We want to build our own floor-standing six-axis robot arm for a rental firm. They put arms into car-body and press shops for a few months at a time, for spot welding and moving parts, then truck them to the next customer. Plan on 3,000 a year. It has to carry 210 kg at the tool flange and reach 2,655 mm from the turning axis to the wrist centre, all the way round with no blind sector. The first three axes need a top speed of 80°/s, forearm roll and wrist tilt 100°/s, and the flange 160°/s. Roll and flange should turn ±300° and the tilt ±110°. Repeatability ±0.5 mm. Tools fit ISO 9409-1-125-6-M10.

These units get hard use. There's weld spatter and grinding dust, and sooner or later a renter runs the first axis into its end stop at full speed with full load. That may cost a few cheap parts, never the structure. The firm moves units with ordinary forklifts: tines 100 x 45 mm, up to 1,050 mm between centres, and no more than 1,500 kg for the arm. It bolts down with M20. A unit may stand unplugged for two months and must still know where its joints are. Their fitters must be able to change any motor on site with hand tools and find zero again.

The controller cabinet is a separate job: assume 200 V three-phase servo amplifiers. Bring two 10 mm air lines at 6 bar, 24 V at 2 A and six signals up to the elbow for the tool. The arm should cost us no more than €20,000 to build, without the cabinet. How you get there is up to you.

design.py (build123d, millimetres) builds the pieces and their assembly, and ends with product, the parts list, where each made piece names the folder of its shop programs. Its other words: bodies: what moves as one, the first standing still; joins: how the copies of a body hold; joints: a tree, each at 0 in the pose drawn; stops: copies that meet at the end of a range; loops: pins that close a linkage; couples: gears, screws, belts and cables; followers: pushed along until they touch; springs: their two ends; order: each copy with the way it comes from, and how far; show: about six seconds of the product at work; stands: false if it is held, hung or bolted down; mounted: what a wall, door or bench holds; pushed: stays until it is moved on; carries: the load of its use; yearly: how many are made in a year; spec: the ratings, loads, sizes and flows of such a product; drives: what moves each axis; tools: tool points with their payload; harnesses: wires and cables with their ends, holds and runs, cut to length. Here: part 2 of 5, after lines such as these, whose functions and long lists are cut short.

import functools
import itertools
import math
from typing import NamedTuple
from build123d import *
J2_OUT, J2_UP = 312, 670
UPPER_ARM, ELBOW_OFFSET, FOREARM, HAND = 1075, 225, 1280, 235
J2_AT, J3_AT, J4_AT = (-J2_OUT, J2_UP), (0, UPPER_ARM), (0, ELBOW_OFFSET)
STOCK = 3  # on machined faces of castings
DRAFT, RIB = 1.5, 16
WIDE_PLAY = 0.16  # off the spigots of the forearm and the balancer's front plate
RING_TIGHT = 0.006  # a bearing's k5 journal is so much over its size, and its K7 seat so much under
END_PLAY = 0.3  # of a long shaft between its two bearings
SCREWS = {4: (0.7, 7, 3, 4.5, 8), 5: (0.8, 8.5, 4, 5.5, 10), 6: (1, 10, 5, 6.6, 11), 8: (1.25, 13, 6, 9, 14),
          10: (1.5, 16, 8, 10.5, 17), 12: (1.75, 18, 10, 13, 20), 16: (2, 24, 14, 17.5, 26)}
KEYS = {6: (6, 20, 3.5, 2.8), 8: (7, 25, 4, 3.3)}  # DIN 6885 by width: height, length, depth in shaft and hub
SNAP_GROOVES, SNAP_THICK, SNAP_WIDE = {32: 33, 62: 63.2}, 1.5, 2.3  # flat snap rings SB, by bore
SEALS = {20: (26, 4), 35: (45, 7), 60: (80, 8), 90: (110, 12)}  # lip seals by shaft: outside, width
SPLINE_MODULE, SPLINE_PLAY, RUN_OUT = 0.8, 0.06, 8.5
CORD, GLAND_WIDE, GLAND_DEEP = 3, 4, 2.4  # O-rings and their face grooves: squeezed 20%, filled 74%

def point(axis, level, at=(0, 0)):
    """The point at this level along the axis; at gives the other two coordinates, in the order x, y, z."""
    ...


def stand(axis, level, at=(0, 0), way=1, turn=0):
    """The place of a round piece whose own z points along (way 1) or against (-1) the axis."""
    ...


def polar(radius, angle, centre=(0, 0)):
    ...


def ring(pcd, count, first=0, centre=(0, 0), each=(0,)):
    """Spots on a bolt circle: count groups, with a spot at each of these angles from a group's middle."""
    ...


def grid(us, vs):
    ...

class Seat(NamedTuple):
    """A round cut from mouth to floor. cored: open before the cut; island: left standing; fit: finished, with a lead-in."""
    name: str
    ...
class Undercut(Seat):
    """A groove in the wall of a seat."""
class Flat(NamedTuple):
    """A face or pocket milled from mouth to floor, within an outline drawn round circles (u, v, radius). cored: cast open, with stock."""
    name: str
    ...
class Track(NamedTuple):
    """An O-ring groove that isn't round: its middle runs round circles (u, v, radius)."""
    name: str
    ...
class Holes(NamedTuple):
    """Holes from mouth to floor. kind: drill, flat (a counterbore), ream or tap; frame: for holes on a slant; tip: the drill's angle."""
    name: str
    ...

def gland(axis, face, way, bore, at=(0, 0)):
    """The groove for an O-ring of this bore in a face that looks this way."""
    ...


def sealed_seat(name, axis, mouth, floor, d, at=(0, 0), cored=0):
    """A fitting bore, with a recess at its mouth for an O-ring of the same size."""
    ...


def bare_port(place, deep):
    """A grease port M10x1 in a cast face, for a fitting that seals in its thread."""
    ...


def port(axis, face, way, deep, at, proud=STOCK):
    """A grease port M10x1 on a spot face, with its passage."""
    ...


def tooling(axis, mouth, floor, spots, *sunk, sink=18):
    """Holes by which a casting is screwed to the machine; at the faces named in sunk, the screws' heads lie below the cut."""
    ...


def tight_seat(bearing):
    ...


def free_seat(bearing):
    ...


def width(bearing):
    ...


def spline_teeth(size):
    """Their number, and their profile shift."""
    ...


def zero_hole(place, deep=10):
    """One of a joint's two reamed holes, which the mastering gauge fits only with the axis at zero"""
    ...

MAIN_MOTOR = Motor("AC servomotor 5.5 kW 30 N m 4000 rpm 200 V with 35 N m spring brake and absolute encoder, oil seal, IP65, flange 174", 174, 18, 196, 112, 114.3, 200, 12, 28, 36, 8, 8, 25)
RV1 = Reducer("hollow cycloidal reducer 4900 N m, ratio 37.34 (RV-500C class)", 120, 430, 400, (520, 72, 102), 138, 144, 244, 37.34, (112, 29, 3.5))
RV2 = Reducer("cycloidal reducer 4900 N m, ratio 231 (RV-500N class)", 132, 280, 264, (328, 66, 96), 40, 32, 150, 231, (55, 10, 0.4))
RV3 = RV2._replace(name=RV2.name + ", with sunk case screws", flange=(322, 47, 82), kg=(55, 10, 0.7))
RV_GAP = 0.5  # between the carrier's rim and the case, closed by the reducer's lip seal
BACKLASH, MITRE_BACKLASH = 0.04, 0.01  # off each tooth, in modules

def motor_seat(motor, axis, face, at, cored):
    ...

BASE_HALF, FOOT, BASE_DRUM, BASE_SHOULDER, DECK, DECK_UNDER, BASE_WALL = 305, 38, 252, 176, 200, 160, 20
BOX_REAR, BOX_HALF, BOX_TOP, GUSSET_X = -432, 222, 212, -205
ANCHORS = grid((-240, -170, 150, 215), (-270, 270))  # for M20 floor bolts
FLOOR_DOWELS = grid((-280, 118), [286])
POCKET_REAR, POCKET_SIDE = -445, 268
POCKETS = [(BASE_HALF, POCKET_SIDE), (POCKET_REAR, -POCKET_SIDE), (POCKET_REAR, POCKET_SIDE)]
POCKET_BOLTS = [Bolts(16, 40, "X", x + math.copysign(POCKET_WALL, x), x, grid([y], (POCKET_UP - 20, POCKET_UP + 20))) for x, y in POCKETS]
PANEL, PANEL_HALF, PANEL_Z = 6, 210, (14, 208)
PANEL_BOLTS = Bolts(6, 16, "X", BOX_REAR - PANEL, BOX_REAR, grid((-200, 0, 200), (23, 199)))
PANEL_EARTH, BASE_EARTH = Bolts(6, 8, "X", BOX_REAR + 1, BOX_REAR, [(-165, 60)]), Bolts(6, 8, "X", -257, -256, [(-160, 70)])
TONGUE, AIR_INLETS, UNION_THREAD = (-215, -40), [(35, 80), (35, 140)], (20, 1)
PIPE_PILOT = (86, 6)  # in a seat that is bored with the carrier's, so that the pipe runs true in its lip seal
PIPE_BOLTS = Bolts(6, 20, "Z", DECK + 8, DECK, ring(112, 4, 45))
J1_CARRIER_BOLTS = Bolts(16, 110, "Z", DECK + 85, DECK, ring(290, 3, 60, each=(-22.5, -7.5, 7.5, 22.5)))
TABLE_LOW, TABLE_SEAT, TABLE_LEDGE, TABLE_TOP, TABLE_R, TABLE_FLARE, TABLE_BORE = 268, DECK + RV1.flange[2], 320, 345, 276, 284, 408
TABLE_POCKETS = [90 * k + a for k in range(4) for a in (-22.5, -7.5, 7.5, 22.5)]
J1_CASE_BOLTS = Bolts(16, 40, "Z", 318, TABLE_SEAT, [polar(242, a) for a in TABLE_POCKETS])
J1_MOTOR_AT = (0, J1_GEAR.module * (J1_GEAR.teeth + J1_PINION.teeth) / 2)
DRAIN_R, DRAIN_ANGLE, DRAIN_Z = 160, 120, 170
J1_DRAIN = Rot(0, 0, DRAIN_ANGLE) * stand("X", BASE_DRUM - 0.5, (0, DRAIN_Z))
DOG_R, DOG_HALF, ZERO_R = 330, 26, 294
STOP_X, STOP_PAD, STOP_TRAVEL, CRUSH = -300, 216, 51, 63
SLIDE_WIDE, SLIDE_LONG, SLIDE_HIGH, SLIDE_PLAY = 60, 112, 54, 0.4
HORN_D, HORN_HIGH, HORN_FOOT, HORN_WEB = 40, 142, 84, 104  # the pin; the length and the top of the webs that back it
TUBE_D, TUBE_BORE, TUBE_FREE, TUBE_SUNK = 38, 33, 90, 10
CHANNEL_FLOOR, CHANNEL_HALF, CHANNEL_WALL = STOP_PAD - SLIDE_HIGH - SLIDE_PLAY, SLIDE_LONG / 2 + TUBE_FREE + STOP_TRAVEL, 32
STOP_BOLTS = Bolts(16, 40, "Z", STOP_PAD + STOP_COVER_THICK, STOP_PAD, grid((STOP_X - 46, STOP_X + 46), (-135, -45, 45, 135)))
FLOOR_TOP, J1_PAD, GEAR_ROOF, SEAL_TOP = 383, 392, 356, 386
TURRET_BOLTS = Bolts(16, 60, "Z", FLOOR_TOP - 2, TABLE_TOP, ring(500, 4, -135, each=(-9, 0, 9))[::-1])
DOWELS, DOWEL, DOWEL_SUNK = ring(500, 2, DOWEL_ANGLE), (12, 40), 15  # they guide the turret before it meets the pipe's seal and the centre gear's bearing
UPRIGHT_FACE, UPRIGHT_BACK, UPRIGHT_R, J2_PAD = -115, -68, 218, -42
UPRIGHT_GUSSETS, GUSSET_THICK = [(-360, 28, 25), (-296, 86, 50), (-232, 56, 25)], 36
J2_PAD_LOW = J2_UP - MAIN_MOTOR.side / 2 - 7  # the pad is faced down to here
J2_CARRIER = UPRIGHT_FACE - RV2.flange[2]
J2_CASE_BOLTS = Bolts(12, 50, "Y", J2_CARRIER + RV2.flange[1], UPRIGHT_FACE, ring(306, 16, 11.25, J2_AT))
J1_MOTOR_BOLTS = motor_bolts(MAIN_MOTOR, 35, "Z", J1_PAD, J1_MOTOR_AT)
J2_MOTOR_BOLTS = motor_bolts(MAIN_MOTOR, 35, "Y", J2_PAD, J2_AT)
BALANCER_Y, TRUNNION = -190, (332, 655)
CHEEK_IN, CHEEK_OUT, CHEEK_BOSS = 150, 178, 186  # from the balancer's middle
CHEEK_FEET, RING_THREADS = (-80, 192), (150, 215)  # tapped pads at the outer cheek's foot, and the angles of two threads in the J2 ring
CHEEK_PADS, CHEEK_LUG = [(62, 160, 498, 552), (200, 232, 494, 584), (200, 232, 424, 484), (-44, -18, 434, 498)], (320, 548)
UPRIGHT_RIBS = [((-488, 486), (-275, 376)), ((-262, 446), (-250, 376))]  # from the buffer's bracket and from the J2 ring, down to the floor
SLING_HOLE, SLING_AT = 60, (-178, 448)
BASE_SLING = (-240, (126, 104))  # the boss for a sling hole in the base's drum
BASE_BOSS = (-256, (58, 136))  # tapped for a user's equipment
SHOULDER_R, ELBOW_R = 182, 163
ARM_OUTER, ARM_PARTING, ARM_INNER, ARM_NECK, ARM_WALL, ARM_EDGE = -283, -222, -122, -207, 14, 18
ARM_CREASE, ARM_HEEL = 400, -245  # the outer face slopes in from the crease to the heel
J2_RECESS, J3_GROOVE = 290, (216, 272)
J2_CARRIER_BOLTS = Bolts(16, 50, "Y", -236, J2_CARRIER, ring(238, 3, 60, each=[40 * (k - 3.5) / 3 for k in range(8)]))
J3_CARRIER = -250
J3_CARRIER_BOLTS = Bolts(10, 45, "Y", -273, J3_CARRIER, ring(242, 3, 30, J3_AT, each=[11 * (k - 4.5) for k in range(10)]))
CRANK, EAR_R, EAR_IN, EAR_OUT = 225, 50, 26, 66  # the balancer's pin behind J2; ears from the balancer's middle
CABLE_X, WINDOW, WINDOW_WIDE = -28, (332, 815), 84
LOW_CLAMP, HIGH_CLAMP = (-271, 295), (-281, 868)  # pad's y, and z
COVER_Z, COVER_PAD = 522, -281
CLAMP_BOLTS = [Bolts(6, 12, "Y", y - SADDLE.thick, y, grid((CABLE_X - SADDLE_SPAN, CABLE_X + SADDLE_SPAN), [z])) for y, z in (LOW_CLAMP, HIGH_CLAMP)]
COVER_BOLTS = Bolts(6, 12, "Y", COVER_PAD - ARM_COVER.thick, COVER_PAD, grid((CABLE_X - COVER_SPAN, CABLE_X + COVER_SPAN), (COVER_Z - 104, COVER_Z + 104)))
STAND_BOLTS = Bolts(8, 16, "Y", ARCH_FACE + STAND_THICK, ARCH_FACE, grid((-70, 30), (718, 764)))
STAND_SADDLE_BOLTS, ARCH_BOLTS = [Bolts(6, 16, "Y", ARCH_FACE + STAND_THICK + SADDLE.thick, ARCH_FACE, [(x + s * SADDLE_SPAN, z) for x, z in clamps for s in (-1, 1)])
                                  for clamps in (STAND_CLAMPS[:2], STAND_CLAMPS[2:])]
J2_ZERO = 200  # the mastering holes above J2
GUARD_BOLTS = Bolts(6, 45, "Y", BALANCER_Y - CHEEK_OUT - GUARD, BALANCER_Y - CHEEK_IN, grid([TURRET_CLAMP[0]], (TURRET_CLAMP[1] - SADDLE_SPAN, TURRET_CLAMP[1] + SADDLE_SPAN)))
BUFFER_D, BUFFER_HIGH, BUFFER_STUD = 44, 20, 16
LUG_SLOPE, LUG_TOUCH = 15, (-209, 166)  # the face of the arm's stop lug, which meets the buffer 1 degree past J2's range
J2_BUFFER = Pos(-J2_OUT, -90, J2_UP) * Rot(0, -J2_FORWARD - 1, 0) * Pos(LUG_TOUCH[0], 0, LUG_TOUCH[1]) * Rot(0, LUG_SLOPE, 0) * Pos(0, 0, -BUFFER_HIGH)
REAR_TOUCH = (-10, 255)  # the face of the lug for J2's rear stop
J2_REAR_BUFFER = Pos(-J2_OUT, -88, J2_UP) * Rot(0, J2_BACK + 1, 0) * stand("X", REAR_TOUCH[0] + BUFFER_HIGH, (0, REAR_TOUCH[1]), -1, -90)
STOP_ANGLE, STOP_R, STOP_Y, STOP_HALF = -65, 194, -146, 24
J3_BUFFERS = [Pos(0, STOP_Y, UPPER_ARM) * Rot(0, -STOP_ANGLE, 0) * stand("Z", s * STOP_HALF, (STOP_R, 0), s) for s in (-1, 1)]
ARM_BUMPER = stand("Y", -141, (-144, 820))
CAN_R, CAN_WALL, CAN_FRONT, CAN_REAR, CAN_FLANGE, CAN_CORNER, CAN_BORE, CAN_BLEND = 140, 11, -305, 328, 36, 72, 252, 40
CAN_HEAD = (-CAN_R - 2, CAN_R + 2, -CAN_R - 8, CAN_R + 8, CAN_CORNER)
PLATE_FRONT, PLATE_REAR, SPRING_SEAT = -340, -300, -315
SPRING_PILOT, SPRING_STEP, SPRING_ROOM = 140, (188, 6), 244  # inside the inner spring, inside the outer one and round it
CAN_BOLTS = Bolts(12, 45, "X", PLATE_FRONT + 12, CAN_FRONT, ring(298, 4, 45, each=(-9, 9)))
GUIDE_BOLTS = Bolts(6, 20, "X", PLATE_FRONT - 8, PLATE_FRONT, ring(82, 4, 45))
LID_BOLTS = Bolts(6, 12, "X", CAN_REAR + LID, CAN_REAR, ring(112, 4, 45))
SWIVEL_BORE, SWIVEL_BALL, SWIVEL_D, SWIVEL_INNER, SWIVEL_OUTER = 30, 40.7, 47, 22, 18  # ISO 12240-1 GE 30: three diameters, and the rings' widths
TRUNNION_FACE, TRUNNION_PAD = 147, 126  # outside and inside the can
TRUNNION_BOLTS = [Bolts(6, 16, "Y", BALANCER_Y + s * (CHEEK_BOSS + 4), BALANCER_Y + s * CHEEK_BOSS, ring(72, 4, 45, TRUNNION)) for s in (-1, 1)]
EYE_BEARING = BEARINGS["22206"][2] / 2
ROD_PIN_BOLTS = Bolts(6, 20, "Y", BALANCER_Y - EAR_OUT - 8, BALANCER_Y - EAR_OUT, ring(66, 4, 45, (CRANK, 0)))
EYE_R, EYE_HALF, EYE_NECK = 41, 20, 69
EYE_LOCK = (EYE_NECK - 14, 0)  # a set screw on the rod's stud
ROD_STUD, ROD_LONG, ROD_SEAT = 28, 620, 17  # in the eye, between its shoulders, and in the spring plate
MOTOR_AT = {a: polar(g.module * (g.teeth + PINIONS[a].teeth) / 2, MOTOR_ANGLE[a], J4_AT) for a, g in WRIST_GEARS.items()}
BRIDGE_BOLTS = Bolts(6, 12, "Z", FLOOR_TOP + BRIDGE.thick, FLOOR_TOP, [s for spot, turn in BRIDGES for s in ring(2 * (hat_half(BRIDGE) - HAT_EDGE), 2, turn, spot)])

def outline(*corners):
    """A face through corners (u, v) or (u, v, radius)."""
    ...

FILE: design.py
def tangents(circles):
    """The straight runs of a belt laid anticlockwise round circles (u, v, radius); a negative radius is a hollow."""
    runs = []
    for a, b in zip(circles, [*circles[1:], circles[0]]):
        out = math.degrees(math.atan2(b[1] - a[1], b[0] - a[0]) - math.acos((a[2] - b[2]) / math.dist(a[:2], b[:2])))
        runs.append((polar(a[2], out, a), polar(b[2], out, b)))
    return runs


def belt(*circles):
    """The face inside such a belt."""
    runs = tangents(circles)
    with BuildSketch() as face:
        with BuildLine():
            for (start, end), (onward, _) in zip(runs, runs[1:] + runs[:1]):
                Line(start, end)
                if math.dist(end, onward) > 1e-6:
                    TangentArc(end, onward, tangent=Vector(end) - Vector(start))
        make_face()
    return face.sketch


def corners(u0, u1, v0, v1, radius):
    """The four circles of a rounded rectangle."""
    return [(u0 + radius, v0 + radius, radius), (u1 - radius, v0 + radius, radius), (u1 - radius, v1 - radius, radius), (u0 + radius, v1 - radius, radius)]


def mirrored(side, *levels):
    """These levels on this side of the middle, the lowest first."""
    return sorted(side * level for level in levels)


def oblong(u0, u1, v0, v1, radius=0):
    return belt(*corners(u0, u1, v0, v1, radius))


def slab(sketch, axis, start, end, edge=0, draft=0, heel=0, mode=Mode.ADD):
    """Extrudes a sketch along the axis, narrowing by draft; edge rounds its end, heel its start."""
    face = sketch.face()
    with BuildPart() as part:
        extrude(face if face.normal_at().Z > 0 else -face, abs(end - start), taper=draft)
        for radius, level in ((edge, -1), (heel, 0)):
            if radius:
                fillet(part.faces().sort_by(Axis.Z)[level].edges(), radius)
    plane = {"X": Plane.YZ, "Y": Plane.XZ, "Z": Plane.XY}[axis]
    solid = part.solid() if plane.z_dir.dot(point(axis, end - start)) > 0 else part.solid().mirror(Plane.XY)
    add(solid.moved(Pos(point(axis, start)) * plane.location), mode=mode)


def turned(profile, axis="Z", at=(0, 0), mode=Mode.ADD, seam=0):
    """Revolves a profile of (radius, level) or (radius, level, fillet) about the axis."""
    add(Solid.revolve(Plane.XZ * outline(*profile).face(), 360, Axis.Z).moved(stand(axis, 0, at, turn=seam)), mode=mode)


def drum(d, start, end, axis="Z", at=(0, 0), bore=0, mode=Mode.ADD):
    turned([(bore / 2, start), (d / 2, start), (d / 2, end), (bore / 2, end)], axis, at, mode)


def blend(part, radius):
    """Fillets the corners that the last feature made with the rest."""
    fillet(part.edges(Select.NEW), radius)


LEAD_IN = 0.6


def drilled(holes):
    """Diameter and full depth of the drill that comes before a tap or reamer."""
    deep = abs(holes.mouth - holes.floor)
    return {"tap": (round(holes.d - holes.pitch, 2), deep + 2 * holes.pitch), "ream": (holes.d - 0.15, deep + 1)}.get(holes.kind, (holes.d, deep))


def hole_cutter(holes):
    deep, (d, full) = abs(holes.mouth - holes.floor), drilled(holes)
    tip = 0 if holes.kind == "flat" else d / 2 / math.tan(math.radians(holes.tip / 2))
    if holes.kind == "ream":
        deep = full
    step = [(d / 2, -deep), (d / 2, -full)] if full > deep else []
    return Solid.revolve(Plane.XZ * outline((0, 0), (holes.d / 2, 0), (holes.d / 2, -deep), *step, (0, -full - tip)).face(), 360, Axis.Z)


def cutters(cut):
    """The solids that a seat, a face or a set of holes takes away."""
    way = 1 if cut.mouth > cut.floor else -1
    if isinstance(cut, Holes):
        cutter = hole_cutter(cut)
        return [cutter.moved((cut.frame or Location()) * stand(cut.axis, cut.mouth, spot, way)) for spot in cut.spots]
    with BuildPart() as cutter:
        if isinstance(cut, Flat):
            slab(belt(*cut.circles), cut.axis, cut.floor, cut.mouth)
        elif isinstance(cut, Track):
            outer, inner = [belt(*[(u, v, radius + side * GLAND_WIDE / 2) for u, v, radius in cut.circles]) for side in (1, -1)]
            slab(outer - inner, cut.axis, cut.floor, cut.mouth)
        else:
            r = cut.d / 2
            mouth = [(r, cut.mouth - way * LEAD_IN), (r + LEAD_IN, cut.mouth)] if cut.fit else [(r, cut.mouth)]
            turned([(cut.island / 2, cut.floor), (r, cut.floor), *mouth, (cut.island / 2, cut.mouth)], cut.axis, cut.at)
    return cutter.solids()


def machine(cuts):
    """Takes the faces, then the seats, then the holes off the piece that is being built."""
    for kind in ((Flat, Track), Seat, Holes):
        solids = [solid for cut in cuts if isinstance(cut, kind) for solid in cutters(cut)]
        if solids:
            add(solids, mode=Mode.SUBTRACT)


def machined(skin, core, cuts):
    """A casting: its outer body, less what the core forms, less what is cut."""
    with BuildPart() as casting:
        add(skin)
        if core:
            add(core, mode=Mode.SUBTRACT)
        machine(cuts)
    return casting.part


def steps(sizes):
    """The corners (radius, z) of stepped diameters."""
    points, z = [], 0
    for d, length in sizes:
        points += [(d / 2, z), (d / 2, z + length)]
        z += length
    return points


def section(piece):
    """Half the section of a turned piece, up the outside and down the inside, with its outer corners chamfered."""
    sharp = [Vector(p) for p in steps(piece.outside) + steps(piece.inside or [(0, piece.length)])[::-1]]
    points = []
    for a, b, c in zip(sharp[-1:] + sharp, sharp, sharp[1:] + sharp[:1]):
        if b.X > 0 and (b - a).cross(c - b).Z > 0:
            size = min(piece.edge, 0.45 * (b - a).length, 0.45 * (c - b).length)
            points += [b + (a - b).normalized() * size, b + (c - b).normalized() * size]
        else:
            points.append(b)
    return [(p.X, p.Y) for p in points]


def keyseats(d, key, levels):
    """Closed keyways on the +x side of a shaft."""
    _, long, deep, _ = KEYS[key]
    return [Flat("keyway", "X", d / 2, d / 2 - deep, [(0, z - (long - key) / 2, key / 2), (0, z + (long - key) / 2, key / 2)]) for z in levels]


def keyway(bore, key, start, end):
    """Cuts a hub's keyway on the +x side."""
    slab(oblong(0, bore / 2 + KEYS[key][3], -key / 2, key / 2), "Z", start, end, mode=Mode.SUBTRACT)


def flank(module, teeth, backlash, shift=0, depths=(1.25, 1)):
    """An involute flank from root to tip: radius, and degrees from the tooth's middle."""
    pitch, pressure = module * teeth / 2, math.radians(20)
    base, root, tip = pitch * math.cos(pressure), pitch + (shift - depths[0]) * module, pitch + (shift + depths[1]) * module

    def half(radius):
        slope = math.acos(min(1, base / radius))
        return math.degrees(((math.pi / 2 + 2 * shift * math.tan(pressure)) * module - backlash) / (2 * pitch) + math.tan(pressure) - pressure - math.tan(slope) + slope)

    low = max(base, root)
    return [(r, half(r)) for r in [root] * (base > root) + [low, (low + tip) / 2, tip]]


def cut_teeth(module, teeth, shift, backlash, start, end):
    """Cuts the gaps between the teeth."""
    side, pitch, overrun = flank(module, teeth, backlash, shift, (1.25, 1.05)), 360 / teeth, 0.2
    with BuildSketch(Plane.XY.offset(start - overrun), mode=Mode.PRIVATE) as gap:
        with BuildLine():
            lower, upper = [polar(r, a) for r, a in side], [polar(r, pitch - a) for r, a in side]
            ThreePointArc(*lower[-3:])
            ThreePointArc(*upper[-3:])
            Polyline(*lower[-3::-1], *upper[:-2])
            Polyline(lower[-1], polar(side[-1][0] + 1, pitch / 2), upper[-1])
        make_face()
    add([Solid.extrude(gap.sketch.face().rotate(Axis.Z, k * pitch), (0, 0, end - start + 2 * overrun)) for k in range(teeth)], mode=Mode.SUBTRACT)


def broached(size):
    """The corners of the broach for a hub's spline."""
    teeth, shift = spline_teeth(size)
    side = flank(SPLINE_MODULE, teeth, 0, shift, (0.55, 1.15))
    return [polar(r, 360 * k / teeth + a) for k in range(teeth) for r, a in [(r, -a) for r, a in side] + side[::-1]]


def broach(size, start, end):
    """Cuts a hub's spline."""
    add(Solid.extrude(Face(Wire.make_polygon([(x, y, start) for x, y in broached(size)])), (0, 0, end - start)), mode=Mode.SUBTRACT)


def round_piece(piece, cuts=()):
    with BuildPart() as part:
        turned(section(piece))
        for d, z, wide in piece.grooves:
            drum(d + 10, z, z + wide, bore=d, mode=Mode.SUBTRACT)
        for d, z, wide in piece.recesses:
            drum(d, z, z + wide, mode=Mode.SUBTRACT)
        for size, start, end in piece.splines():
            cut_teeth(SPLINE_MODULE, *spline_teeth(size), SPLINE_PLAY, start, end)
        for spline in piece.splines(inside=True):
            broach(*spline)
        machine(cuts)
    return part.part


def spur_gear(gear, cuts=()):
    with BuildPart() as part:
        add(round_piece(gear.blank, cuts))
        if gear.key:
            keyway(*gear.keyway)
        cut_teeth(gear.module, gear.teeth, 0, BACKLASH * gear.module, gear.face, gear.face + gear.width)
    return part.part


def leg_frames(strip):
    """Where each flat leg of a bent strip begins, on its underside."""
    frames = [Location()]
    for leg, angle in zip(strip.legs, strip.angles):
        centre = 2 * strip.thick if angle > 0 else -strip.thick
        frames.append(frames[-1] * Pos(leg, 0, centre) * Rot(0, -angle, 0) * Pos(0, 0, -centre))
    return frames


def bent_strip(strip):
    frames = leg_frames(strip)
    with BuildPart() as part:
        for frame, leg, angle in zip(frames, strip.legs, [*strip.angles, 0]):
            with Locations(frame):
                Box(leg, strip.wide, strip.thick, align=(Align.MIN, Align.CENTER, Align.MIN))
            if angle:
                end = (Plane.YZ.offset(leg) * oblong(-strip.wide / 2, strip.wide / 2, 0, strip.thick).face()).moved(frame)
                hinge = Axis((leg, 0, 2 * strip.thick if angle > 0 else -strip.thick), (0, -angle, 0)).located(frame)
                revolve(end, hinge, abs(angle))
        for leg, along, across, d in strip.holes:
            with Locations(frames[leg] * Pos(along, across, strip.thick / 2)):
                Cylinder(d / 2, strip.thick, mode=Mode.SUBTRACT)
    return part.part


class Plate(NamedTuple):
    """Flat sheet on z = 0: an outline round circles, holes (u, v, d), windows (circles), and what is milled or tapped after cutting."""
    thick: float
    circles: list
    holes: list
    windows: list = ()
    cuts: list = ()


def clearances(bolts):
    return [(*spot, SCREWS[bolts.size][3]) for spot in bolts.spots]


def flat_plate(plate):
    with BuildPart() as part:
        slab(belt(*plate.circles), "Z", 0, plate.thick)
        for window in plate.windows:
            slab(belt(*window), "Z", 0, plate.thick, mode=Mode.SUBTRACT)
        for u, v, d in plate.holes:
            with Locations((u, v)):
                Hole(d / 2)
        machine(plate.cuts)
    return part.part


# ---------------------------------------------------------------- castings: outer body with stock, core, cuts
def channel(aside=0, beyond=0, radius=10.5):
    """The plan of the stop's channel, grown at its sides and at its ends."""
    half = (SLIDE_WIDE + SLIDE_PLAY) / 2 + aside
    return corners(STOP_X - half, STOP_X + half, -CHANNEL_HALF - beyond, CHANNEL_HALF + beyond, radius)


@functools.cache
def base_skin():
    with BuildPart() as base:
        slab(oblong(-BASE_HALF, BASE_HALF - 2, -BASE_HALF, BASE_HALF, 30), "Z", -STOCK, FOOT, 5, DRAFT)
        turned([(0, 0), (BASE_DRUM + 4, 0), (BASE_DRUM, BASE_SHOULDER, 20), (222, DECK - 4, 8), (221, DECK + 4 + STOCK), (0, DECK + 4 + STOCK)], seam=180)
        blend(base, 10)
        slab(oblong(150, BASE_HALF + 1, -168, 168, 12), "Z", -STOCK, BASE_SHOULDER + 2, 8)  # front block
        slab(oblong(-52, 52, -BASE_HALF - 2, BASE_HALF + 2, 6), "Z", -STOCK, 118, 4, DRAFT)  # side datum pads
        slab(oblong(BOX_REAR - 6, -226, -BOX_HALF - 4, BOX_HALF + 4, 10), "Z", -STOCK, BOX_TOP, 3, 1)  # connector box
        slab(oblong(-260, -100, -150, 150, 10), "Z", -STOCK, BASE_SHOULDER - 6, 4, DRAFT)  # cable tunnel
        slab(oblong(BASE_HALF - 42, BASE_HALF + STOCK, POCKET_SIDE - 33, POCKET_SIDE + 33, 8), "Z", -STOCK, 128, 4)  # lugs for the forklift pockets
        for side in (-1, 1):
            slab(oblong(POCKET_REAR - STOCK, POCKET_REAR + 150, *mirrored(side, POCKET_SIDE - 50, POCKET_SIDE + 33), 8), "Z", FOOT - 8, 128, 4)
            gusset = outline((side * 140, FOOT - 8), (side * (BASE_HALF - 4), FOOT - 8), (side * 140, BASE_SHOULDER - 10))
            slab(gusset, "X", GUSSET_X - RIB / 2, GUSSET_X + RIB / 2, 3, heel=3)
        drum(SLING_HOLE + 30, BASE_SLING[0], -150, "Y", BASE_SLING[1])
        turned([(0, -235), (17, -235), (15, BASE_BOSS[0], 2), (0, BASE_BOSS[0])], "Y", BASE_BOSS[1])
        slab(belt(*channel(CHANNEL_WALL + 5, 20)), "Z", BOX_TOP - 2, STOP_PAD + STOCK, draft=DRAFT)  # pad for the stop's cover
        slab(belt(*channel(-STOCK, -STOCK)), "Z", STOP_PAD + STOCK, CHANNEL_FLOOR + STOCK, 3, mode=Mode.SUBTRACT)
    return base.part


@functools.cache
def base_core():
    with BuildPart() as core:
        inner = BASE_DRUM - BASE_WALL
        turned([(0, -40), (inner + 5, -40), (inner, DECK_UNDER, 25), (39, DECK_UNDER, 15), (39, DECK + 40), (0, DECK + 40)])
        slab(oblong(120, BASE_HALF - 20, -145, 145, 12), "Z", -40, BASE_SHOULDER - 20, 6, DRAFT)
        for side in (-1, 1):  # hollows of the rear lugs
            slab(oblong(POCKET_REAR + 34, POCKET_REAR + 128, *mirrored(side, POCKET_SIDE - 38, POCKET_SIDE + 17), 10), "Z", -10, 112, 6, DRAFT)
        slab(oblong(-18, 18, -40, 85, 6), "X", 250, BASE_HALF + 30)  # drain notch
        slab(oblong(-300, -150, -128, 128, 12), "Z", -40, BASE_SHOULDER - 26, 6, DRAFT)
        slab(oblong(BOX_REAR + 22, -246, 14 - BOX_HALF, BOX_HALF - 14, 12), "Z", -40, BOX_TOP - 14, 6, 1)
        slab(oblong(-188, 188, 34, 188, 15), "X", BOX_REAR - 40, BOX_REAR + 40)  # opening behind the panel
        drum(SLING_HOLE, BASE_SLING[0] - 30, -150, "Y", BASE_SLING[1])
        slab(belt(*channel(CHANNEL_WALL, 60)), "Z", BOX_TOP, CHANNEL_FLOOR - BASE_WALL, 8, mode=Mode.SUBTRACT)  # leaves a beam round the stop's channel
        drum(22, -240, BASE_EARTH.joint - STOCK, "X", BASE_EARTH.spots[0], mode=Mode.SUBTRACT)  # leaves the earth boss
        slab(oblong(-172, -148, 20, 40, 6), "Y", -260, 260, mode=Mode.SUBTRACT)  # leaves a bar with a tongue to tie the harness to
        slab(oblong(TONGUE[1] - 10, TONGUE[1] + 10, 26, 38, 4), "X", TONGUE[0] - 10, -160, mode=Mode.SUBTRACT)
    return core.part


BASE_JIGS = tooling("Z", -STOCK, FOOT, grid((-95, 95), (-284, 284)), -STOCK), tooling("X", BASE_HALF + 1, BASE_HALF - 25, grid((-100, 100), (55, 130)))
BASE_CUTS = [
    *BASE_JIGS[0], *BASE_JIGS[1],
    Flat("floor face", "Z", -STOCK, 0, corners(-500, 335, -335, 335, 32)),
    Seat("deck rim", "Z", DECK + 4 + STOCK, DECK + 4, 450, cored=70),
    Seat("J1 carrier seat", "Z", DECK + 4, DECK, RV1.race - 2 * RV_GAP, cored=70, fit=True),
    Seat("pipe seat", "Z", DECK, DECK - PIPE_PILOT[1] - 1, PIPE_PILOT[0], cored=70, fit=True),
    gland("Z", DECK, 1, 340), J1_CARRIER_BOLTS.tapped(), gland("Z", DECK, 1, 92), PIPE_BOLTS.tapped(),
    Holes("earth spot face", "X", BASE_EARTH.joint - 6, BASE_EARTH.joint, 24, BASE_EARTH.spots, "flat"), BASE_EARTH.tapped(),
    Holes("anchor spot faces", "Z", FOOT + 4, FOOT - 2, 44, ANCHORS, "flat"), Holes("anchor holes", "Z", FOOT - 2, -1, 24, ANCHORS),
    Flat("panel face", "X", BOX_REAR - 6, BOX_REAR, corners(-PANEL_HALF - 3, PANEL_HALF + 3, -14, 238, 10.5)), PANEL_BOLTS.tapped(),
    *[Flat("pocket face", "X", x + math.copysign(STOCK, x), x, corners(*mirrored(y / POCKET_SIDE, POCKET_SIDE - 62, POCKET_SIDE + 45), -14, 140, 10.5)) for x, y in POCKETS],
    *[bolts.tapped() for bolts in POCKET_BOLTS], Holes("floor dowel holes", "Z", FOOT, -1, 12, FLOOR_DOWELS, "ream"),
    Flat("stop pad", "Z", STOP_PAD + STOCK, STOP_PAD, channel(CHANNEL_WALL + 12, 32)), Flat("stop channel", "Z", STOP_PAD, CHANNEL_FLOOR, channel(), True),
    Holes("channel drain", "Y", BOX_HALF + 4, CHANNEL_HALF - 1, 8, [(STOP_X, CHANNEL_FLOOR + 4.5)]), STOP_BOLTS.tapped(), zero_hole(stand("Z", BASE_SHOULDER + 2, (ZERO_R, 0))),
    Holes("grease way", "Z", DECK, DRAIN_Z - 3, 10, [polar(DRAIN_R, DRAIN_ANGLE)]), *bare_port(J1_DRAIN, BASE_DRUM - DRAIN_R),
    Holes("equipment thread", "Y", BASE_BOSS[0], BASE_BOSS[0] + 14, 10, [BASE_BOSS[1]], "tap", 1.5)]


def make_base():
    return machined(base_skin(), base_core(), BASE_CUTS)


@functools.cache
def table_skin():
    with BuildPart() as table:
        turned([(0, TABLE_LOW - STOCK), (TABLE_R - 4, TABLE_LOW - STOCK), (TABLE_R - 3, TABLE_SEAT + 6, 20), (TABLE_FLARE, TABLE_TOP - 4),
                (TABLE_FLARE, TABLE_TOP + STOCK), (0, TABLE_TOP + STOCK)], seam=45)
        for angle in TABLE_POCKETS:  # screw pockets between ribs
            slab(belt((*polar(244, angle), 19), (*polar(300, angle), 30)), "Z", TABLE_TOP + 5, TABLE_LEDGE, 3, 2, mode=Mode.SUBTRACT)
        slab(oblong(-DOG_R, 12 - TABLE_R, -DOG_HALF, DOG_HALF, 4), "Z", TABLE_LEDGE, TABLE_LOW + 2, 2, DRAFT)  # stop dog
    return table.part


@functools.cache
def table_core():
    with BuildPart() as core:
        skirt = RV1.flange[0] / 2 - STOCK
        turned([(0, 235), (skirt - 2, 235), (skirt, TABLE_LOW - STOCK), (skirt - 1, TABLE_SEAT - STOCK), (TABLE_BORE / 2 + 1, TABLE_SEAT - STOCK),
                (TABLE_BORE / 2 - 2, 380), (0, 380)])
    return core.part


TABLE_JIG = tooling("Z", TABLE_TOP + STOCK, TABLE_SEAT - STOCK, ring(490, 4), TABLE_TOP + STOCK, TABLE_SEAT - STOCK)
TABLE_CUTS = [
    *TABLE_JIG, Seat("skirt face", "Z", TABLE_LOW - STOCK, TABLE_LOW, 2 * TABLE_R, cored=505),
    Seat("J1 case seat", "Z", TABLE_LOW, TABLE_SEAT, RV1.flange[0], cored=400, fit=True), gland("Z", TABLE_SEAT, -1, 425),
    Seat("top face", "Z", TABLE_TOP + STOCK, TABLE_TOP, 2 * TABLE_FLARE + 4, cored=400), gland("Z", TABLE_TOP, 1, 425),
    J1_CASE_BOLTS.sunk(TABLE_LEDGE + 2), J1_CASE_BOLTS.through(), TURRET_BOLTS.tapped(),
    Holes("dowel holes", "Z", TABLE_TOP, TABLE_TOP - DOWEL_SUNK, DOWEL[0], DOWELS, "ream"), zero_hole(stand("Z", TABLE_LOW + 2, (-ZERO_R, 0), -1))]


def make_table():
    return machined(table_skin(), table_core(), TABLE_CUTS)


@functools.cache
def slide_skin():
    half, reach = SLIDE_WIDE / 2 + STOCK, SLIDE_LONG / 2 + STOCK
    with BuildPart() as slide:
        slab(oblong(-half, half, -reach, reach, 3), "Z", -STOCK, SLIDE_HIGH + STOCK, draft=DRAFT)
        loft([Plane.XY.offset(z) * oblong(-wide / 2, wide / 2, -long / 2, long / 2, 6).face()
              for z, wide, long in ((SLIDE_HIGH, HORN_D - 4, HORN_FOOT), (HORN_WEB, HORN_D - 16, HORN_D + 6))])
        with BuildSketch(Plane.XY.offset(HORN_HIGH)):
            Circle(HORN_D / 2)
        extrude(amount=SLIDE_HIGH - HORN_HIGH, taper=-DRAFT)
        fillet(slide.faces().sort_by(Axis.Z)[-1].edges(), 3)
    return slide.part


SLOT_HALF = HORN_D / 2 + 3.5  # in the cover
SLIDE_CUTS = [Flat("sole", "Z", -STOCK, 0, corners(-48, 48, -74, 74, 12))]
for side in (-1, 1):
    SLIDE_CUTS += [Flat("side", "X", side * (SLIDE_WIDE / 2 + STOCK), side * SLIDE_WIDE / 2, corners(-74, 74, -18, SLIDE_HIGH + 18, 12)),
                   Flat("shoulder", "X", side * SLIDE_WIDE / 2, side * (SLOT_HALF - 0.8), corners(-74, 74, SLIDE_HIGH, SLIDE_HIGH + 22, 10.5)),
                   Flat("end", "Y", side * (SLIDE_LONG / 2 + STOCK), side * SLIDE_LONG / 2, corners(-48, 48, -18, SLIDE_HIGH + 18, 12)),
                   Seat("tube seat", "Y", side * SLIDE_LONG / 2, side * (SLIDE_LONG / 2 - TUBE_SUNK), TUBE_D, (0, SLIDE_HIGH / 2), fit=True)]


def make_stop_slide():
    return machined(slide_skin(), None, SLIDE_CUTS)


def buffer_thread(place):
    return Holes("buffer thread", "Z", 0, -BUFFER_STUD - 3, 10, [(0, 0)], "tap", SCREWS[10][0], place)


def stop_corner(x, z, buffer=J2_BUFFER):
    """A corner of one of the turret's stop brackets, from the middle of the buffer's seat."""
    spot = (buffer * Pos(x, 0, z)).position
    return spot.X, spot.Z


def radial_outline(angle, centre, *spots):
    """A face through corners given outward along this angle, and across it."""
    return outline(*[(*polar(across, angle + 90, polar(out, angle, centre)), 3) for out, across in spots])


@functools.cache
def turret_skin():
    low, outer, inner = TABLE_TOP - STOCK, BALANCER_Y - CHEEK_OUT, BALANCER_Y + CHEEK_IN
    rear = [(236, low + 12, 4), (370, 450, -130), (*TRUNNION, 54)]  # the cheeks' hollow back and trunnion eye
    with BuildPart() as turret:
        slab(belt((0, 0, 285), (-350, 12, 34), (-392, -92, 24)), "Z", low, FLOOR_TOP, 8, DRAFT)
        slab(oblong(-132, 242, outer - 3, -20, 8), "Z", low, FLOOR_TOP - 8, 3, 1)
        slab(oblong(-112, 112, 250, 289, 4), "Z", low, FLOOR_TOP + 7, 2)  # datum pad
        # upright: a wall under the J2 ring, with gussets on its right
        slab(belt((-412, 364, 4), (-88, 364, 4), (*J2_AT, UPRIGHT_R - 6)), "Y", UPRIGHT_FACE + 3, UPRIGHT_FACE + 35, 3, heel=3)
        turned([(0, UPRIGHT_FACE - STOCK), (165, UPRIGHT_FACE - STOCK), (167, UPRIGHT_FACE + 0.1), (UPRIGHT_R, UPRIGHT_FACE + 0.1, 2),
                (UPRIGHT_R - 2, UPRIGHT_BACK - 6, 8), (154, UPRIGHT_BACK - 6, 6), (130, J2_PAD + STOCK), (0, J2_PAD + STOCK)], "Y", J2_AT)
        head = [(J2_PAD + STOCK, J2_PAD_LOW - 4), (-60, J2_PAD_LOW + 24), (-95, J2_PAD_LOW + 24)]
        for x, toe, radius in UPRIGHT_GUSSETS:
            gusset = outline((-95, 370), (toe, 370), (toe, FLOOR_TOP), (toe - 0.8 * radius, FLOOR_TOP, radius), *head)
            slab(gusset, "X", x - GUSSET_THICK / 2, x + GUSSET_THICK / 2)
        slab(outline((*stop_corner(-32, 0), 8), (-452, 418, 40), (-405, 365), (-405, 560), (-462, 560), stop_corner(60, 0)), "Y", -114, -62, 4, heel=4)
        for top, foot in UPRIGHT_RIBS:
            slab(belt((*top, RIB / 2), (*foot, RIB / 2)), "Y", UPRIGHT_FACE + 6, UPRIGHT_FACE - 5, 3)
        # cheeks for the balancer; the inner one is tied to the ring by an arch over the cables
        slab(belt((-126, low + 12, 4), *rear, (-78, 593, -60), (-120, 523, 10)), "Y", outer, BALANCER_Y - CHEEK_IN, 3, heel=3)
        slab(belt((104, low + 12, 4), *rear, (90, 700, 88), (-165, 752, 30), (-175, 690, 20), (10, 600, -95)), "Y", inner, inner + CHEEK_OUT - CHEEK_IN, 3, heel=3)
        slab(oblong(-190, -128, 676, 776, 20), "Y", -90, inner + 10)
        slab(outline((*stop_corner(26, 0, J2_REAR_BUFFER), 4), stop_corner(-55, 0, J2_REAR_BUFFER), (-135, 700), (-58, 700, 25)), "Y", -112, inner + 8, heel=2)  # rear stop
        for side in (-1, 1):
            drum(100, BALANCER_Y + side * (CHEEK_OUT - 5), BALANCER_Y + side * (CHEEK_BOSS + STOCK), "Y", TRUNNION)
        for pad in CHEEK_PADS:  # pads for a user's equipment
            slab(oblong(*pad, 8), "Y", outer + 2, outer - 3, 2)
        slab(belt((*CHEEK_LUG, 14), (300, 590, 30)), "Y", outer + 5, BALANCER_Y - CHEEK_IN - 5, 3, heel=3)  # lug under the trunnion
        for x in CHEEK_FEET:
            slab(oblong(x - 40, x + 40, low, FLOOR_TOP - 6, 4), "Y", outer + 2, BALANCER_Y - CHEEK_BOSS, 2)
        turned([(0, 370), (76, 370), (72, J1_PAD), (0, J1_PAD)])
        slab(oblong(-92, 92, J1_MOTOR_AT[1] - 100, J1_MOTOR_AT[1] + 92, 16), "Z", 370, J1_PAD + STOCK, draft=2)
    return turret.part


@functools.cache
def turret_core():
    with BuildPart() as core:
        turned([(0, 320), (203, 320), (201, GEAR_ROOF, 4), (48, GEAR_ROOF), (48, 410), (0, 410)])
        drum(84, 330, 410, at=(0, J1_MOTOR_AT[1] - 8))
        turned([(0, -135), (RV2.body / 2 - STOCK, -135), (RV2.body / 2 - STOCK, -75, 3), (48, -75), (48, -20), (0, -20)], "Y", J2_AT)
        drum(SLING_HOLE, -125, -70, "Y", SLING_AT)
        drum(45 - 2 * STOCK, BALANCER_Y - 200, BALANCER_Y + 200, "Y", TRUNNION)
    return core.part


TURRET_JIGS = (tooling("Z", TABLE_TOP - STOCK, FLOOR_TOP, [(-335, 22), (200, -300), (262, 30), (-120, 236)], TABLE_TOP - STOCK),
               [*tooling("Y", UPRIGHT_FACE + 3, UPRIGHT_FACE + 35, grid((-393, -142), [405])),
                *tooling("Y", BALANCER_Y + CHEEK_OUT, BALANCER_Y + CHEEK_IN, [(-30, 767), (130, 745), (250, 715), (190, 700)])])
J1_PORT, J2_PORT = (150, 70), polar(118, 90, J2_AT)

TURRET_CUTS = [
    *TURRET_JIGS[0], *TURRET_JIGS[1],
    Flat("underside", "Z", TABLE_TOP - STOCK, TABLE_TOP, corners(-450, 315, -400, 315, 32)),
    Seat("centre gear bearing seat", "Z", GEAR_ROOF, GEAR_ROOF + width("6822") + END_PLAY, free_seat("6822"), cored=90, fit=True),
    Seat("relief for its inner ring", "Z", GEAR_ROOF + 16, GEAR_ROOF + 18, 130, cored=90),
    Holes("dowel holes", "Z", TABLE_TOP, TABLE_TOP + DOWEL[1] - DOWEL_SUNK + 2, DOWEL[0], DOWELS, "ream"),
    Flat("J1 motor pad", "Z", J1_PAD + STOCK, J1_PAD, corners(-100, 100, 56, 266, 12)),
    motor_seat(MAIN_MOTOR, "Z", J1_PAD, J1_MOTOR_AT, 60), gland("Z", J1_PAD, 1, 130, J1_MOTOR_AT), J1_MOTOR_BOLTS.tapped(),
    Seat("pipe seal seat", "Z", GEAR_ROOF + 18, SEAL_TOP, SEALS[90][0], cored=90, fit=True),
    TURRET_BOLTS.sunk(FLOOR_TOP + 1), TURRET_BOLTS.through(), *port("Z", FLOOR_TOP - 1, 1, 28, J1_PORT),
    STAND_BOLTS.tapped(), ARCH_BOLTS.tapped(), BRIDGE_BOLTS.tapped(), buffer_thread(J2_BUFFER), buffer_thread(J2_REAR_BUFFER),
    Seat("J2 ring face", "Y", UPRIGHT_FACE - STOCK, UPRIGHT_FACE, 340, J2_AT, 268),
    *sealed_seat("J2 case seat", "Y", UPRIGHT_FACE, UPRIGHT_FACE + 18, RV2.body, J2_AT, 268), J2_CASE_BOLTS.tapped(),
    Flat("J2 motor pad", "Y", J2_PAD + STOCK, J2_PAD, corners(-J2_OUT - 140, -J2_OUT + 100, J2_PAD_LOW, J2_UP + 140, 12)),
    motor_seat(MAIN_MOTOR, "Y", J2_PAD, J2_AT, 90), gland("Y", J2_PAD, 1, 130, J2_AT), J2_MOTOR_BOLTS.tapped(),
    *port("Y", J2_PAD - 1, 1, 34, J2_PORT), GUARD_BOLTS.through(BALANCER_Y - CHEEK_OUT),
    Holes("equipment threads", "Y", BALANCER_Y - CHEEK_OUT - 3, BALANCER_Y - CHEEK_OUT + 14, 12, [(86, 525), (136, 525), (216, 510), (216, 565)], "tap", 1.75),
    Holes("foot pad threads", "Y", BALANCER_Y - CHEEK_BOSS, BALANCER_Y - CHEEK_OUT + 6, 8, [(x + k * 24, 362) for x in CHEEK_FEET for k in (-1, 0, 1)], "tap", 1.25),
    Holes("ring threads", "Y", UPRIGHT_FACE, UPRIGHT_FACE + 16, 10, [polar(200, a, J2_AT) for a in RING_THREADS], "tap", 1.5),
    zero_hole(stand("Y", UPRIGHT_BACK - 6, (-J2_OUT, J2_UP + J2_ZERO)), 42)]
for side, bolts in zip((-1, 1), TRUNNION_BOLTS):
    TURRET_CUTS += [Seat("trunnion boss", "Y", bolts.joint + side * STOCK, bolts.joint, 104, TRUNNION, 38),
                    Seat("trunnion bore", "Y", bolts.joint, BALANCER_Y + side * (CHEEK_IN - 1), 45, TRUNNION, 38, True), bolts.tapped()]


def make_turret():
    return machined(turret_skin(), turret_core(), TURRET_CUTS)


def arm_outline(wall=0):
    """The upper arm from the side: two hubs, a hollow back and a nearly straight front."""
    circles = [(0, 0, SHOULDER_R), (497, 350, -400), (997, 660, -900), (*J3_AT, ELBOW_R), (-6160, 780, -6000)]
    return belt(*[(x, z, radius - wall) for x, z, radius in circles])


ARM_BOSSES = grid((-136, 78), (412, 660)) + [(-112, 895), (88, 905)]  # tapped for a user's hoses
ARM_FEET, ARM_SOLE = [((-105, 280), -121.5), ((40, 280), -121.5), ((-28, 750), -141)], -50  # cast on to stand it on, then milled down
HUB_POCKETS = [(-150, 122), (-60, 176), (-60, 215), (-146, 215)], [(60, 176), (118, 134), (96, 215), (60, 215)]  # cored down each side of the shoulder hub


@functools.cache
def arm_skin():
    with BuildPart() as arm:
        slab(arm_outline(), "Y", ARM_OUTER - 5, ARM_INNER + 5)
        slab(outline((ARM_HEEL, -200), (ARM_INNER, -200), (ARM_INNER, 230, 900), (-146, 810, 120), (ARM_NECK, 912, 60), (ARM_NECK, 1260), (ARM_OUTER, 1260),
                     (ARM_OUTER, ARM_CREASE, 300)), "X", -300, 300, mode=Mode.INTERSECT)
        flanks = arm.faces().filter_by(lambda face: abs(face.normal_at().Y) < 1e-6)
        fillet([e for e in flanks.edges() if not (e.geom_type == GeomType.LINE and abs(e.tangent_at(0.5).Y) > 0.999)], ARM_EDGE)
        turned([(0, ARM_OUTER + 5), (J3_GROOVE[0] / 2 + 4, ARM_OUTER + 5), (J3_GROOVE[0] / 2 - 12, ARM_OUTER - 7 - STOCK), (0, ARM_OUTER - 7 - STOCK)], "Y", J3_AT)
        for start, end in ((-EAR_IN, -EAR_OUT - STOCK), (EAR_IN, EAR_OUT - 4)):  # ears for the balancer's rod
            slab(belt((140, -75, 12), (CRANK, 0, EAR_R), (140, 75, 12)), "Y", BALANCER_Y + start, BALANCER_Y + end, 4)
        heel = LUG_TOUCH[1] - (-160 - LUG_TOUCH[0]) * math.tan(math.radians(LUG_SLOPE))
        toe = LUG_TOUCH[1] - (-232 - LUG_TOUCH[0]) * math.tan(math.radians(LUG_SLOPE))
        loft([Plane.YZ.offset(-160) * oblong(-215, -128, heel, 240, 8).face(), Plane.YZ.offset(-232) * oblong(-112, -52, toe, toe + 16, 6).face()])  # stop lug
        for spot in ARM_BOSSES:
            turned([(0, ARM_OUTER + 30), (17, ARM_OUTER + 30, 8), (15, ARM_OUTER - 3, 2), (0, ARM_OUTER - 3)], "Y", spot)
        for spot, left in ARM_FEET:
            drum(40, left - 8, ARM_SOLE, "Y", spot)
        x, z = REAR_TOUCH
        slab(outline((x, ARM_INNER - 8), (x, -64, 3), (x - 24, -64, 6), (x - 46, ARM_INNER - 8)), "Z", z - 24, z + 24, 3, heel=3)  # lug for J2's rear stop
        block = [(STOP_R + out, s * STOP_HALF) for out, s in ((-24, -1), (24, -1), (24, 1), (-24, 1))]
        slab(radial_outline(STOP_ANGLE, J3_AT, *block), "Y", ARM_NECK - 22, STOP_Y + BUFFER_D / 2, 2)
        buffer = ARM_BUMPER.position
        turned([(0, -185), (22, -185), (22, buffer.Y, 2), (0, buffer.Y)], "Y", (buffer.X, buffer.Z))
    return arm.part


@functools.cache
def arm_core():
    with BuildPart() as core:
        slab(arm_outline(ARM_WALL), "Y", ARM_OUTER, ARM_INNER)
        slab(outline((-252, 192, 20), (ARM_INNER - ARM_WALL, 192, 20), (-159, 800, 100), (-218, 902, 10), (ARM_OUTER + 20, 902, 10), (ARM_OUTER + 18, ARM_CREASE, 100),
                     (-250, 325)), "X", -300, 300, mode=Mode.INTERSECT)
        for pocket in HUB_POCKETS:
            slab(belt(*[(*spot, 10) for spot in pocket]), "Y", -244, -180, 6, heel=6)
        slab(oblong(CABLE_X - WINDOW_WIDE / 2, CABLE_X + WINDOW_WIDE / 2, *WINDOW, 30), "Y", ARM_OUTER - 30, ARM_OUTER + 45)  # cable window
        pocket = RV2.flange[0] / 2 + 4
        turned([(0, -100), (pocket + 1, -100), (pocket, -162, 6), (147, -166, 6), (145, J2_CARRIER + 8), (0, J2_CARRIER + 8)], "Y")  # room for the J2 reducer
        turned([(0, -290), (J2_RECESS / 2 - STOCK, -290), (J2_RECESS / 2 - STOCK - 1, J2_CARRIER_BOLTS.head - STOCK), (103, J2_CARRIER_BOLTS.head - STOCK),
                (96, -250, 4), (0, -250)], "Y")  # recess for the screw ring, round a raised disc
        turned([(0, -195), (144, -195), (143, J3_CARRIER + 7), (0, J3_CARRIER + 7)], "Y", J3_AT)  # room for the J3 reducer
    return core.part


ARM_TOOLING = [(-135, 235), (66, 235), (-115, 940), (95, 940)]
ARM_JIG = [*tooling("Y", ARM_INNER, -170, ARM_TOOLING[:2]), *tooling("Y", ARM_OUTER, ARM_NECK + 4, ARM_TOOLING)]
J3_OUTLET, J2_OUTLET = (-20, UPPER_ARM + 55), (30, -60)
ARM_CUTS = [
    *ARM_JIG, Seat("elbow disc", "Y", ARM_OUTER - 7 - STOCK, ARM_OUTER - 7, J3_GROOVE[0], J3_AT),
    *[Seat("foot", "Y", ARM_SOLE, left, 44, spot) for spot, left in ARM_FEET],
    Seat("J2 carrier seat", "Y", J2_CARRIER + 8, J2_CARRIER, RV2.race - 2 * RV_GAP, fit=True), gland("Y", J2_CARRIER, 1, 200),
    Seat("J3 carrier seat", "Y", J3_CARRIER + 7, J3_CARRIER, RV3.race - 2 * RV_GAP, J3_AT, fit=True), gland("Y", J3_CARRIER, 1, 200, J3_AT),
    Seat("J2 screw recess", "Y", ARM_OUTER + 10, J2_CARRIER_BOLTS.head, J2_RECESS, island=208), J2_CARRIER_BOLTS.through(),
    Seat("J3 screw groove", "Y", ARM_OUTER - 2, J3_CARRIER_BOLTS.head, J3_GROOVE[1], J3_AT, island=J3_GROOVE[0]), J3_CARRIER_BOLTS.through(),
    Seat("J2 grease way", "Y", J2_CARRIER, J2_CARRIER - 3, 150), Seat("J3 grease way", "Y", J3_CARRIER, J3_CARRIER - 3, 150, J3_AT),
    *port("Y", ARM_OUTER - 6, -1, 40, J3_OUTLET), *port("Y", -249, -1, 39, J2_OUTLET),
    Seat("ear face", "Y", ROD_PIN_BOLTS.joint - 8, ROD_PIN_BOLTS.joint, 94, (CRANK, 0)),
    Seat("outer ear bore", "Y", ROD_PIN_BOLTS.joint, BALANCER_Y - EAR_IN + 1, 38, (CRANK, 0), fit=True),
    Seat("inner ear bore", "Y", BALANCER_Y + EAR_IN - 1, BALANCER_Y + EAR_IN + 21, 30, (CRANK, 0), fit=True),
    Seat("inner ear relief", "Y", BALANCER_Y + EAR_OUT - 4, BALANCER_Y + EAR_IN + 20, 32, (CRANK, 0)), ROD_PIN_BOLTS.tapped(),
    *[Flat("clamp pad", "Y", ARM_OUTER - 1, y, corners(CABLE_X - 64, CABLE_X + 64, z - 30, max(z + 30, WINDOW[0] + 6), 10.5)) for y, z in (LOW_CLAMP, HIGH_CLAMP)],
    Flat("cover pad", "Y", ARM_OUTER - 1, COVER_PAD, corners(CABLE_X - 89, CABLE_X + 89, COVER_Z - 126, COVER_Z + 126, 10.5)),
    *[bolts.tapped() for bolts in (*CLAMP_BOLTS, COVER_BOLTS)],
    Holes("equipment threads", "Y", ARM_OUTER - 3, ARM_OUTER + 9, 10, ARM_BOSSES, "tap", 1.5),
    Holes("window threads", "Y", ARM_OUTER, ARM_OUTER + 10, 8, grid((CABLE_X - 56, CABLE_X + 56), (730, 765, 800)), "tap", 1.25),
    Holes("hub threads", "Y", ARM_HEEL - 15, ARM_HEEL + 8, 8, [polar(156, a) for a in (180, 270)], "tap", 1.25),
    zero_hole(stand("Y", ARM_INNER, (0, J2_ZERO))), zero_hole(stand("X", ELBOW_R, (J3_CARRIER, UPPER_ARM))),
    buffer_thread(ARM_BUMPER), buffer_thread(J3_BUFFERS[0]), buffer_thread(J3_BUFFERS[1])]


def make_upper_arm():
    return machined(arm_skin(), arm_core(), ARM_CUTS)


@functools.cache
def can_skin():
    neck = CAN_FRONT + CAN_FLANGE
    with BuildPart() as can:
        turned([(0, neck - 4), (CAN_R + 32, neck - 4), (CAN_R - 4, neck + CAN_BLEND), (0, neck + CAN_BLEND)], "X", seam=-90)  # the head's corners run out into the barrel
        slab(oblong(*[side - math.copysign(2.5, side) for side in CAN_HEAD]), "X", neck - 4, neck + CAN_BLEND, mode=Mode.INTERSECT)
        turned([(0, CAN_FRONT), (CAN_R - 1, CAN_FRONT), (CAN_R - 1, CAN_REAR - 32, 20), (CAN_R - 26, CAN_REAR - 5, 20), (70, CAN_REAR - 3), (68, CAN_REAR + STOCK),
                (0, CAN_REAR + STOCK)], "X", seam=-90)
        slab(oblong(*CAN_HEAD), "X", CAN_FRONT - STOCK, CAN_FRONT + CAN_FLANGE, 2)
        for side in (-1, 1):
            turned([(0, side * 120), (42, side * 120), (37, side * (TRUNNION_FACE + STOCK)), (0, side * (TRUNNION_FACE + STOCK))], "Y")
            blend(can, 4)
    return can.part


@functools.cache
def can_core():
    with BuildPart() as core:
        inner, mouth = CAN_R - 1 - CAN_WALL, CAN_BORE / 2 - STOCK
        turned([(0, CAN_FRONT - 70), (mouth, CAN_FRONT - 67), (mouth, CAN_FRONT + 7), (inner, CAN_FRONT + 15), (inner, CAN_REAR - 20, 30), (42, CAN_REAR - 18),
                (42, CAN_REAR + 68), (0, CAN_REAR + 70)], "X", seam=-90)
        for side in (-1, 1):  # leaves pads behind the bearings
            slab(oblong(-40, 40, -40, 40), "Y", side * TRUNNION_PAD, side * CAN_R, mode=Mode.SUBTRACT)
    return core.part


CAN_JIG = tooling("X", CAN_FRONT - STOCK, CAN_FRONT + CAN_FLANGE + 16, ring(322, 4, 45), CAN_FRONT - STOCK)
CAN_CUTS = [
    *CAN_JIG,
    Seat("flange face", "X", CAN_FRONT - STOCK, CAN_FRONT, 356, cored=240), Seat("pilot", "X", CAN_FRONT, CAN_FRONT + 14, CAN_BORE, cored=240, fit=True), CAN_BOLTS.tapped(),
    Seat("lid face", "X", CAN_REAR + STOCK, CAN_REAR, 144, cored=80), LID_BOLTS.tapped(),
    *[cut for s in (-1, 1) for cut in (Seat("trunnion face", "Y", s * (TRUNNION_FACE + STOCK), s * TRUNNION_FACE, 84),
                                       Seat("bearing seat", "Y", s * TRUNNION_FACE, s * (TRUNNION_FACE - SWIVEL_OUTER), SWIVEL_D - RING_TIGHT, fit=True),
                                       Seat("shoulder", "Y", s * (TRUNNION_FACE - SWIVEL_OUTER), s * (TRUNNION_PAD - 1), SWIVEL_D - 6))]]


def make_balancer_can():
    return machined(can_skin(), can_core(), CAN_CUTS)


@functools.cache
def front_plate_skin():
    with BuildPart() as plate:
        slab(oblong(*CAN_HEAD), "X", PLATE_REAR + STOCK, PLATE_FRONT - 2, 6, DRAFT)
    return plate.part


CAN_VENTS = ring(120, 4)
FRONT_PLATE_JIG = tooling("X", PLATE_REAR + STOCK, PLATE_FRONT - 2, CAN_VENTS, PLATE_REAR + STOCK)  # they vent the can, through filters
FRONT_PLATE_CUTS = [
    *FRONT_PLATE_JIG,
    Seat("rear face", "X", PLATE_REAR + STOCK, PLATE_REAR, 356), Seat("flange face", "X", PLATE_REAR, CAN_FRONT, 356, island=CAN_BORE - WIDE_PLAY),
    Seat("spring seat", "X", PLATE_REAR, SPRING_SEAT, SPRING_ROOM, island=SPRING_PILOT),
    Seat("guide face", "X", PLATE_FRONT - 2, PLATE_FRONT, 104), Seat("guide seat", "X", PLATE_FRONT, PLATE_REAR + 0.5, 60, fit=True),
    CAN_BOLTS.sunk(PLATE_FRONT - 2), CAN_BOLTS.through(), GUIDE_BOLTS.tapped(),
    Holes("vent filter threads", "X", PLATE_FRONT - 2, PLATE_FRONT + 10, 10, CAN_VENTS, "tap", 1)]


def make_front_plate():
    return machined(front_plate_skin(), None, FRONT_PLATE_CUTS)


@functools.cache
def eye_skin():
    with BuildPart() as eye:
        shape = belt((0, 0, EYE_R), (EYE_NECK, -24, STOCK), (EYE_NECK, 24, STOCK))
        for side in (-1, 1):
            slab(shape, "Y", 0, side * (EYE_HALF + STOCK), draft=DRAFT)
    return eye.part


EYE_CUTS = [*[Flat("side face", "Y", s * (EYE_HALF + STOCK), s * EYE_HALF, corners(-52, 80, -52, 52, 12)) for s in (-1, 1)],
            Seat("bearing seat", "Y", -EYE_HALF, EYE_BEARING, tight_seat("22206"), fit=True), Seat("shoulder", "Y", EYE_BEARING, EYE_HALF + 0.5, 55),
            Undercut("snap ring groove", "Y", -EYE_BEARING - SNAP_THICK - 0.1, -EYE_BEARING, SNAP_GROOVES[62]),
            Holes("set screw thread", "Y", -EYE_HALF, -8, 6, [EYE_LOCK], "tap", SCREWS[6][0]),
            Flat("neck face", "X", EYE_NECK + STOCK, EYE_NECK, corners(-34, 34, -40, 40, 12)),
            Holes("rod thread", "X", EYE_NECK, EYE_NECK - ROD_STUD - 2.5, 20, [(0, 0)], "tap", 1.5)]


def make_rod_eye():
    return machined(eye_skin(), None, EYE_CUTS)


def gearbox_land(grow=0):
    return [(*MOTOR_AT["J6"], 60 + grow), (*MOTOR_AT["J4"], 65.5 + grow), (*MOTOR_AT["J5"], 65.5 + grow)]
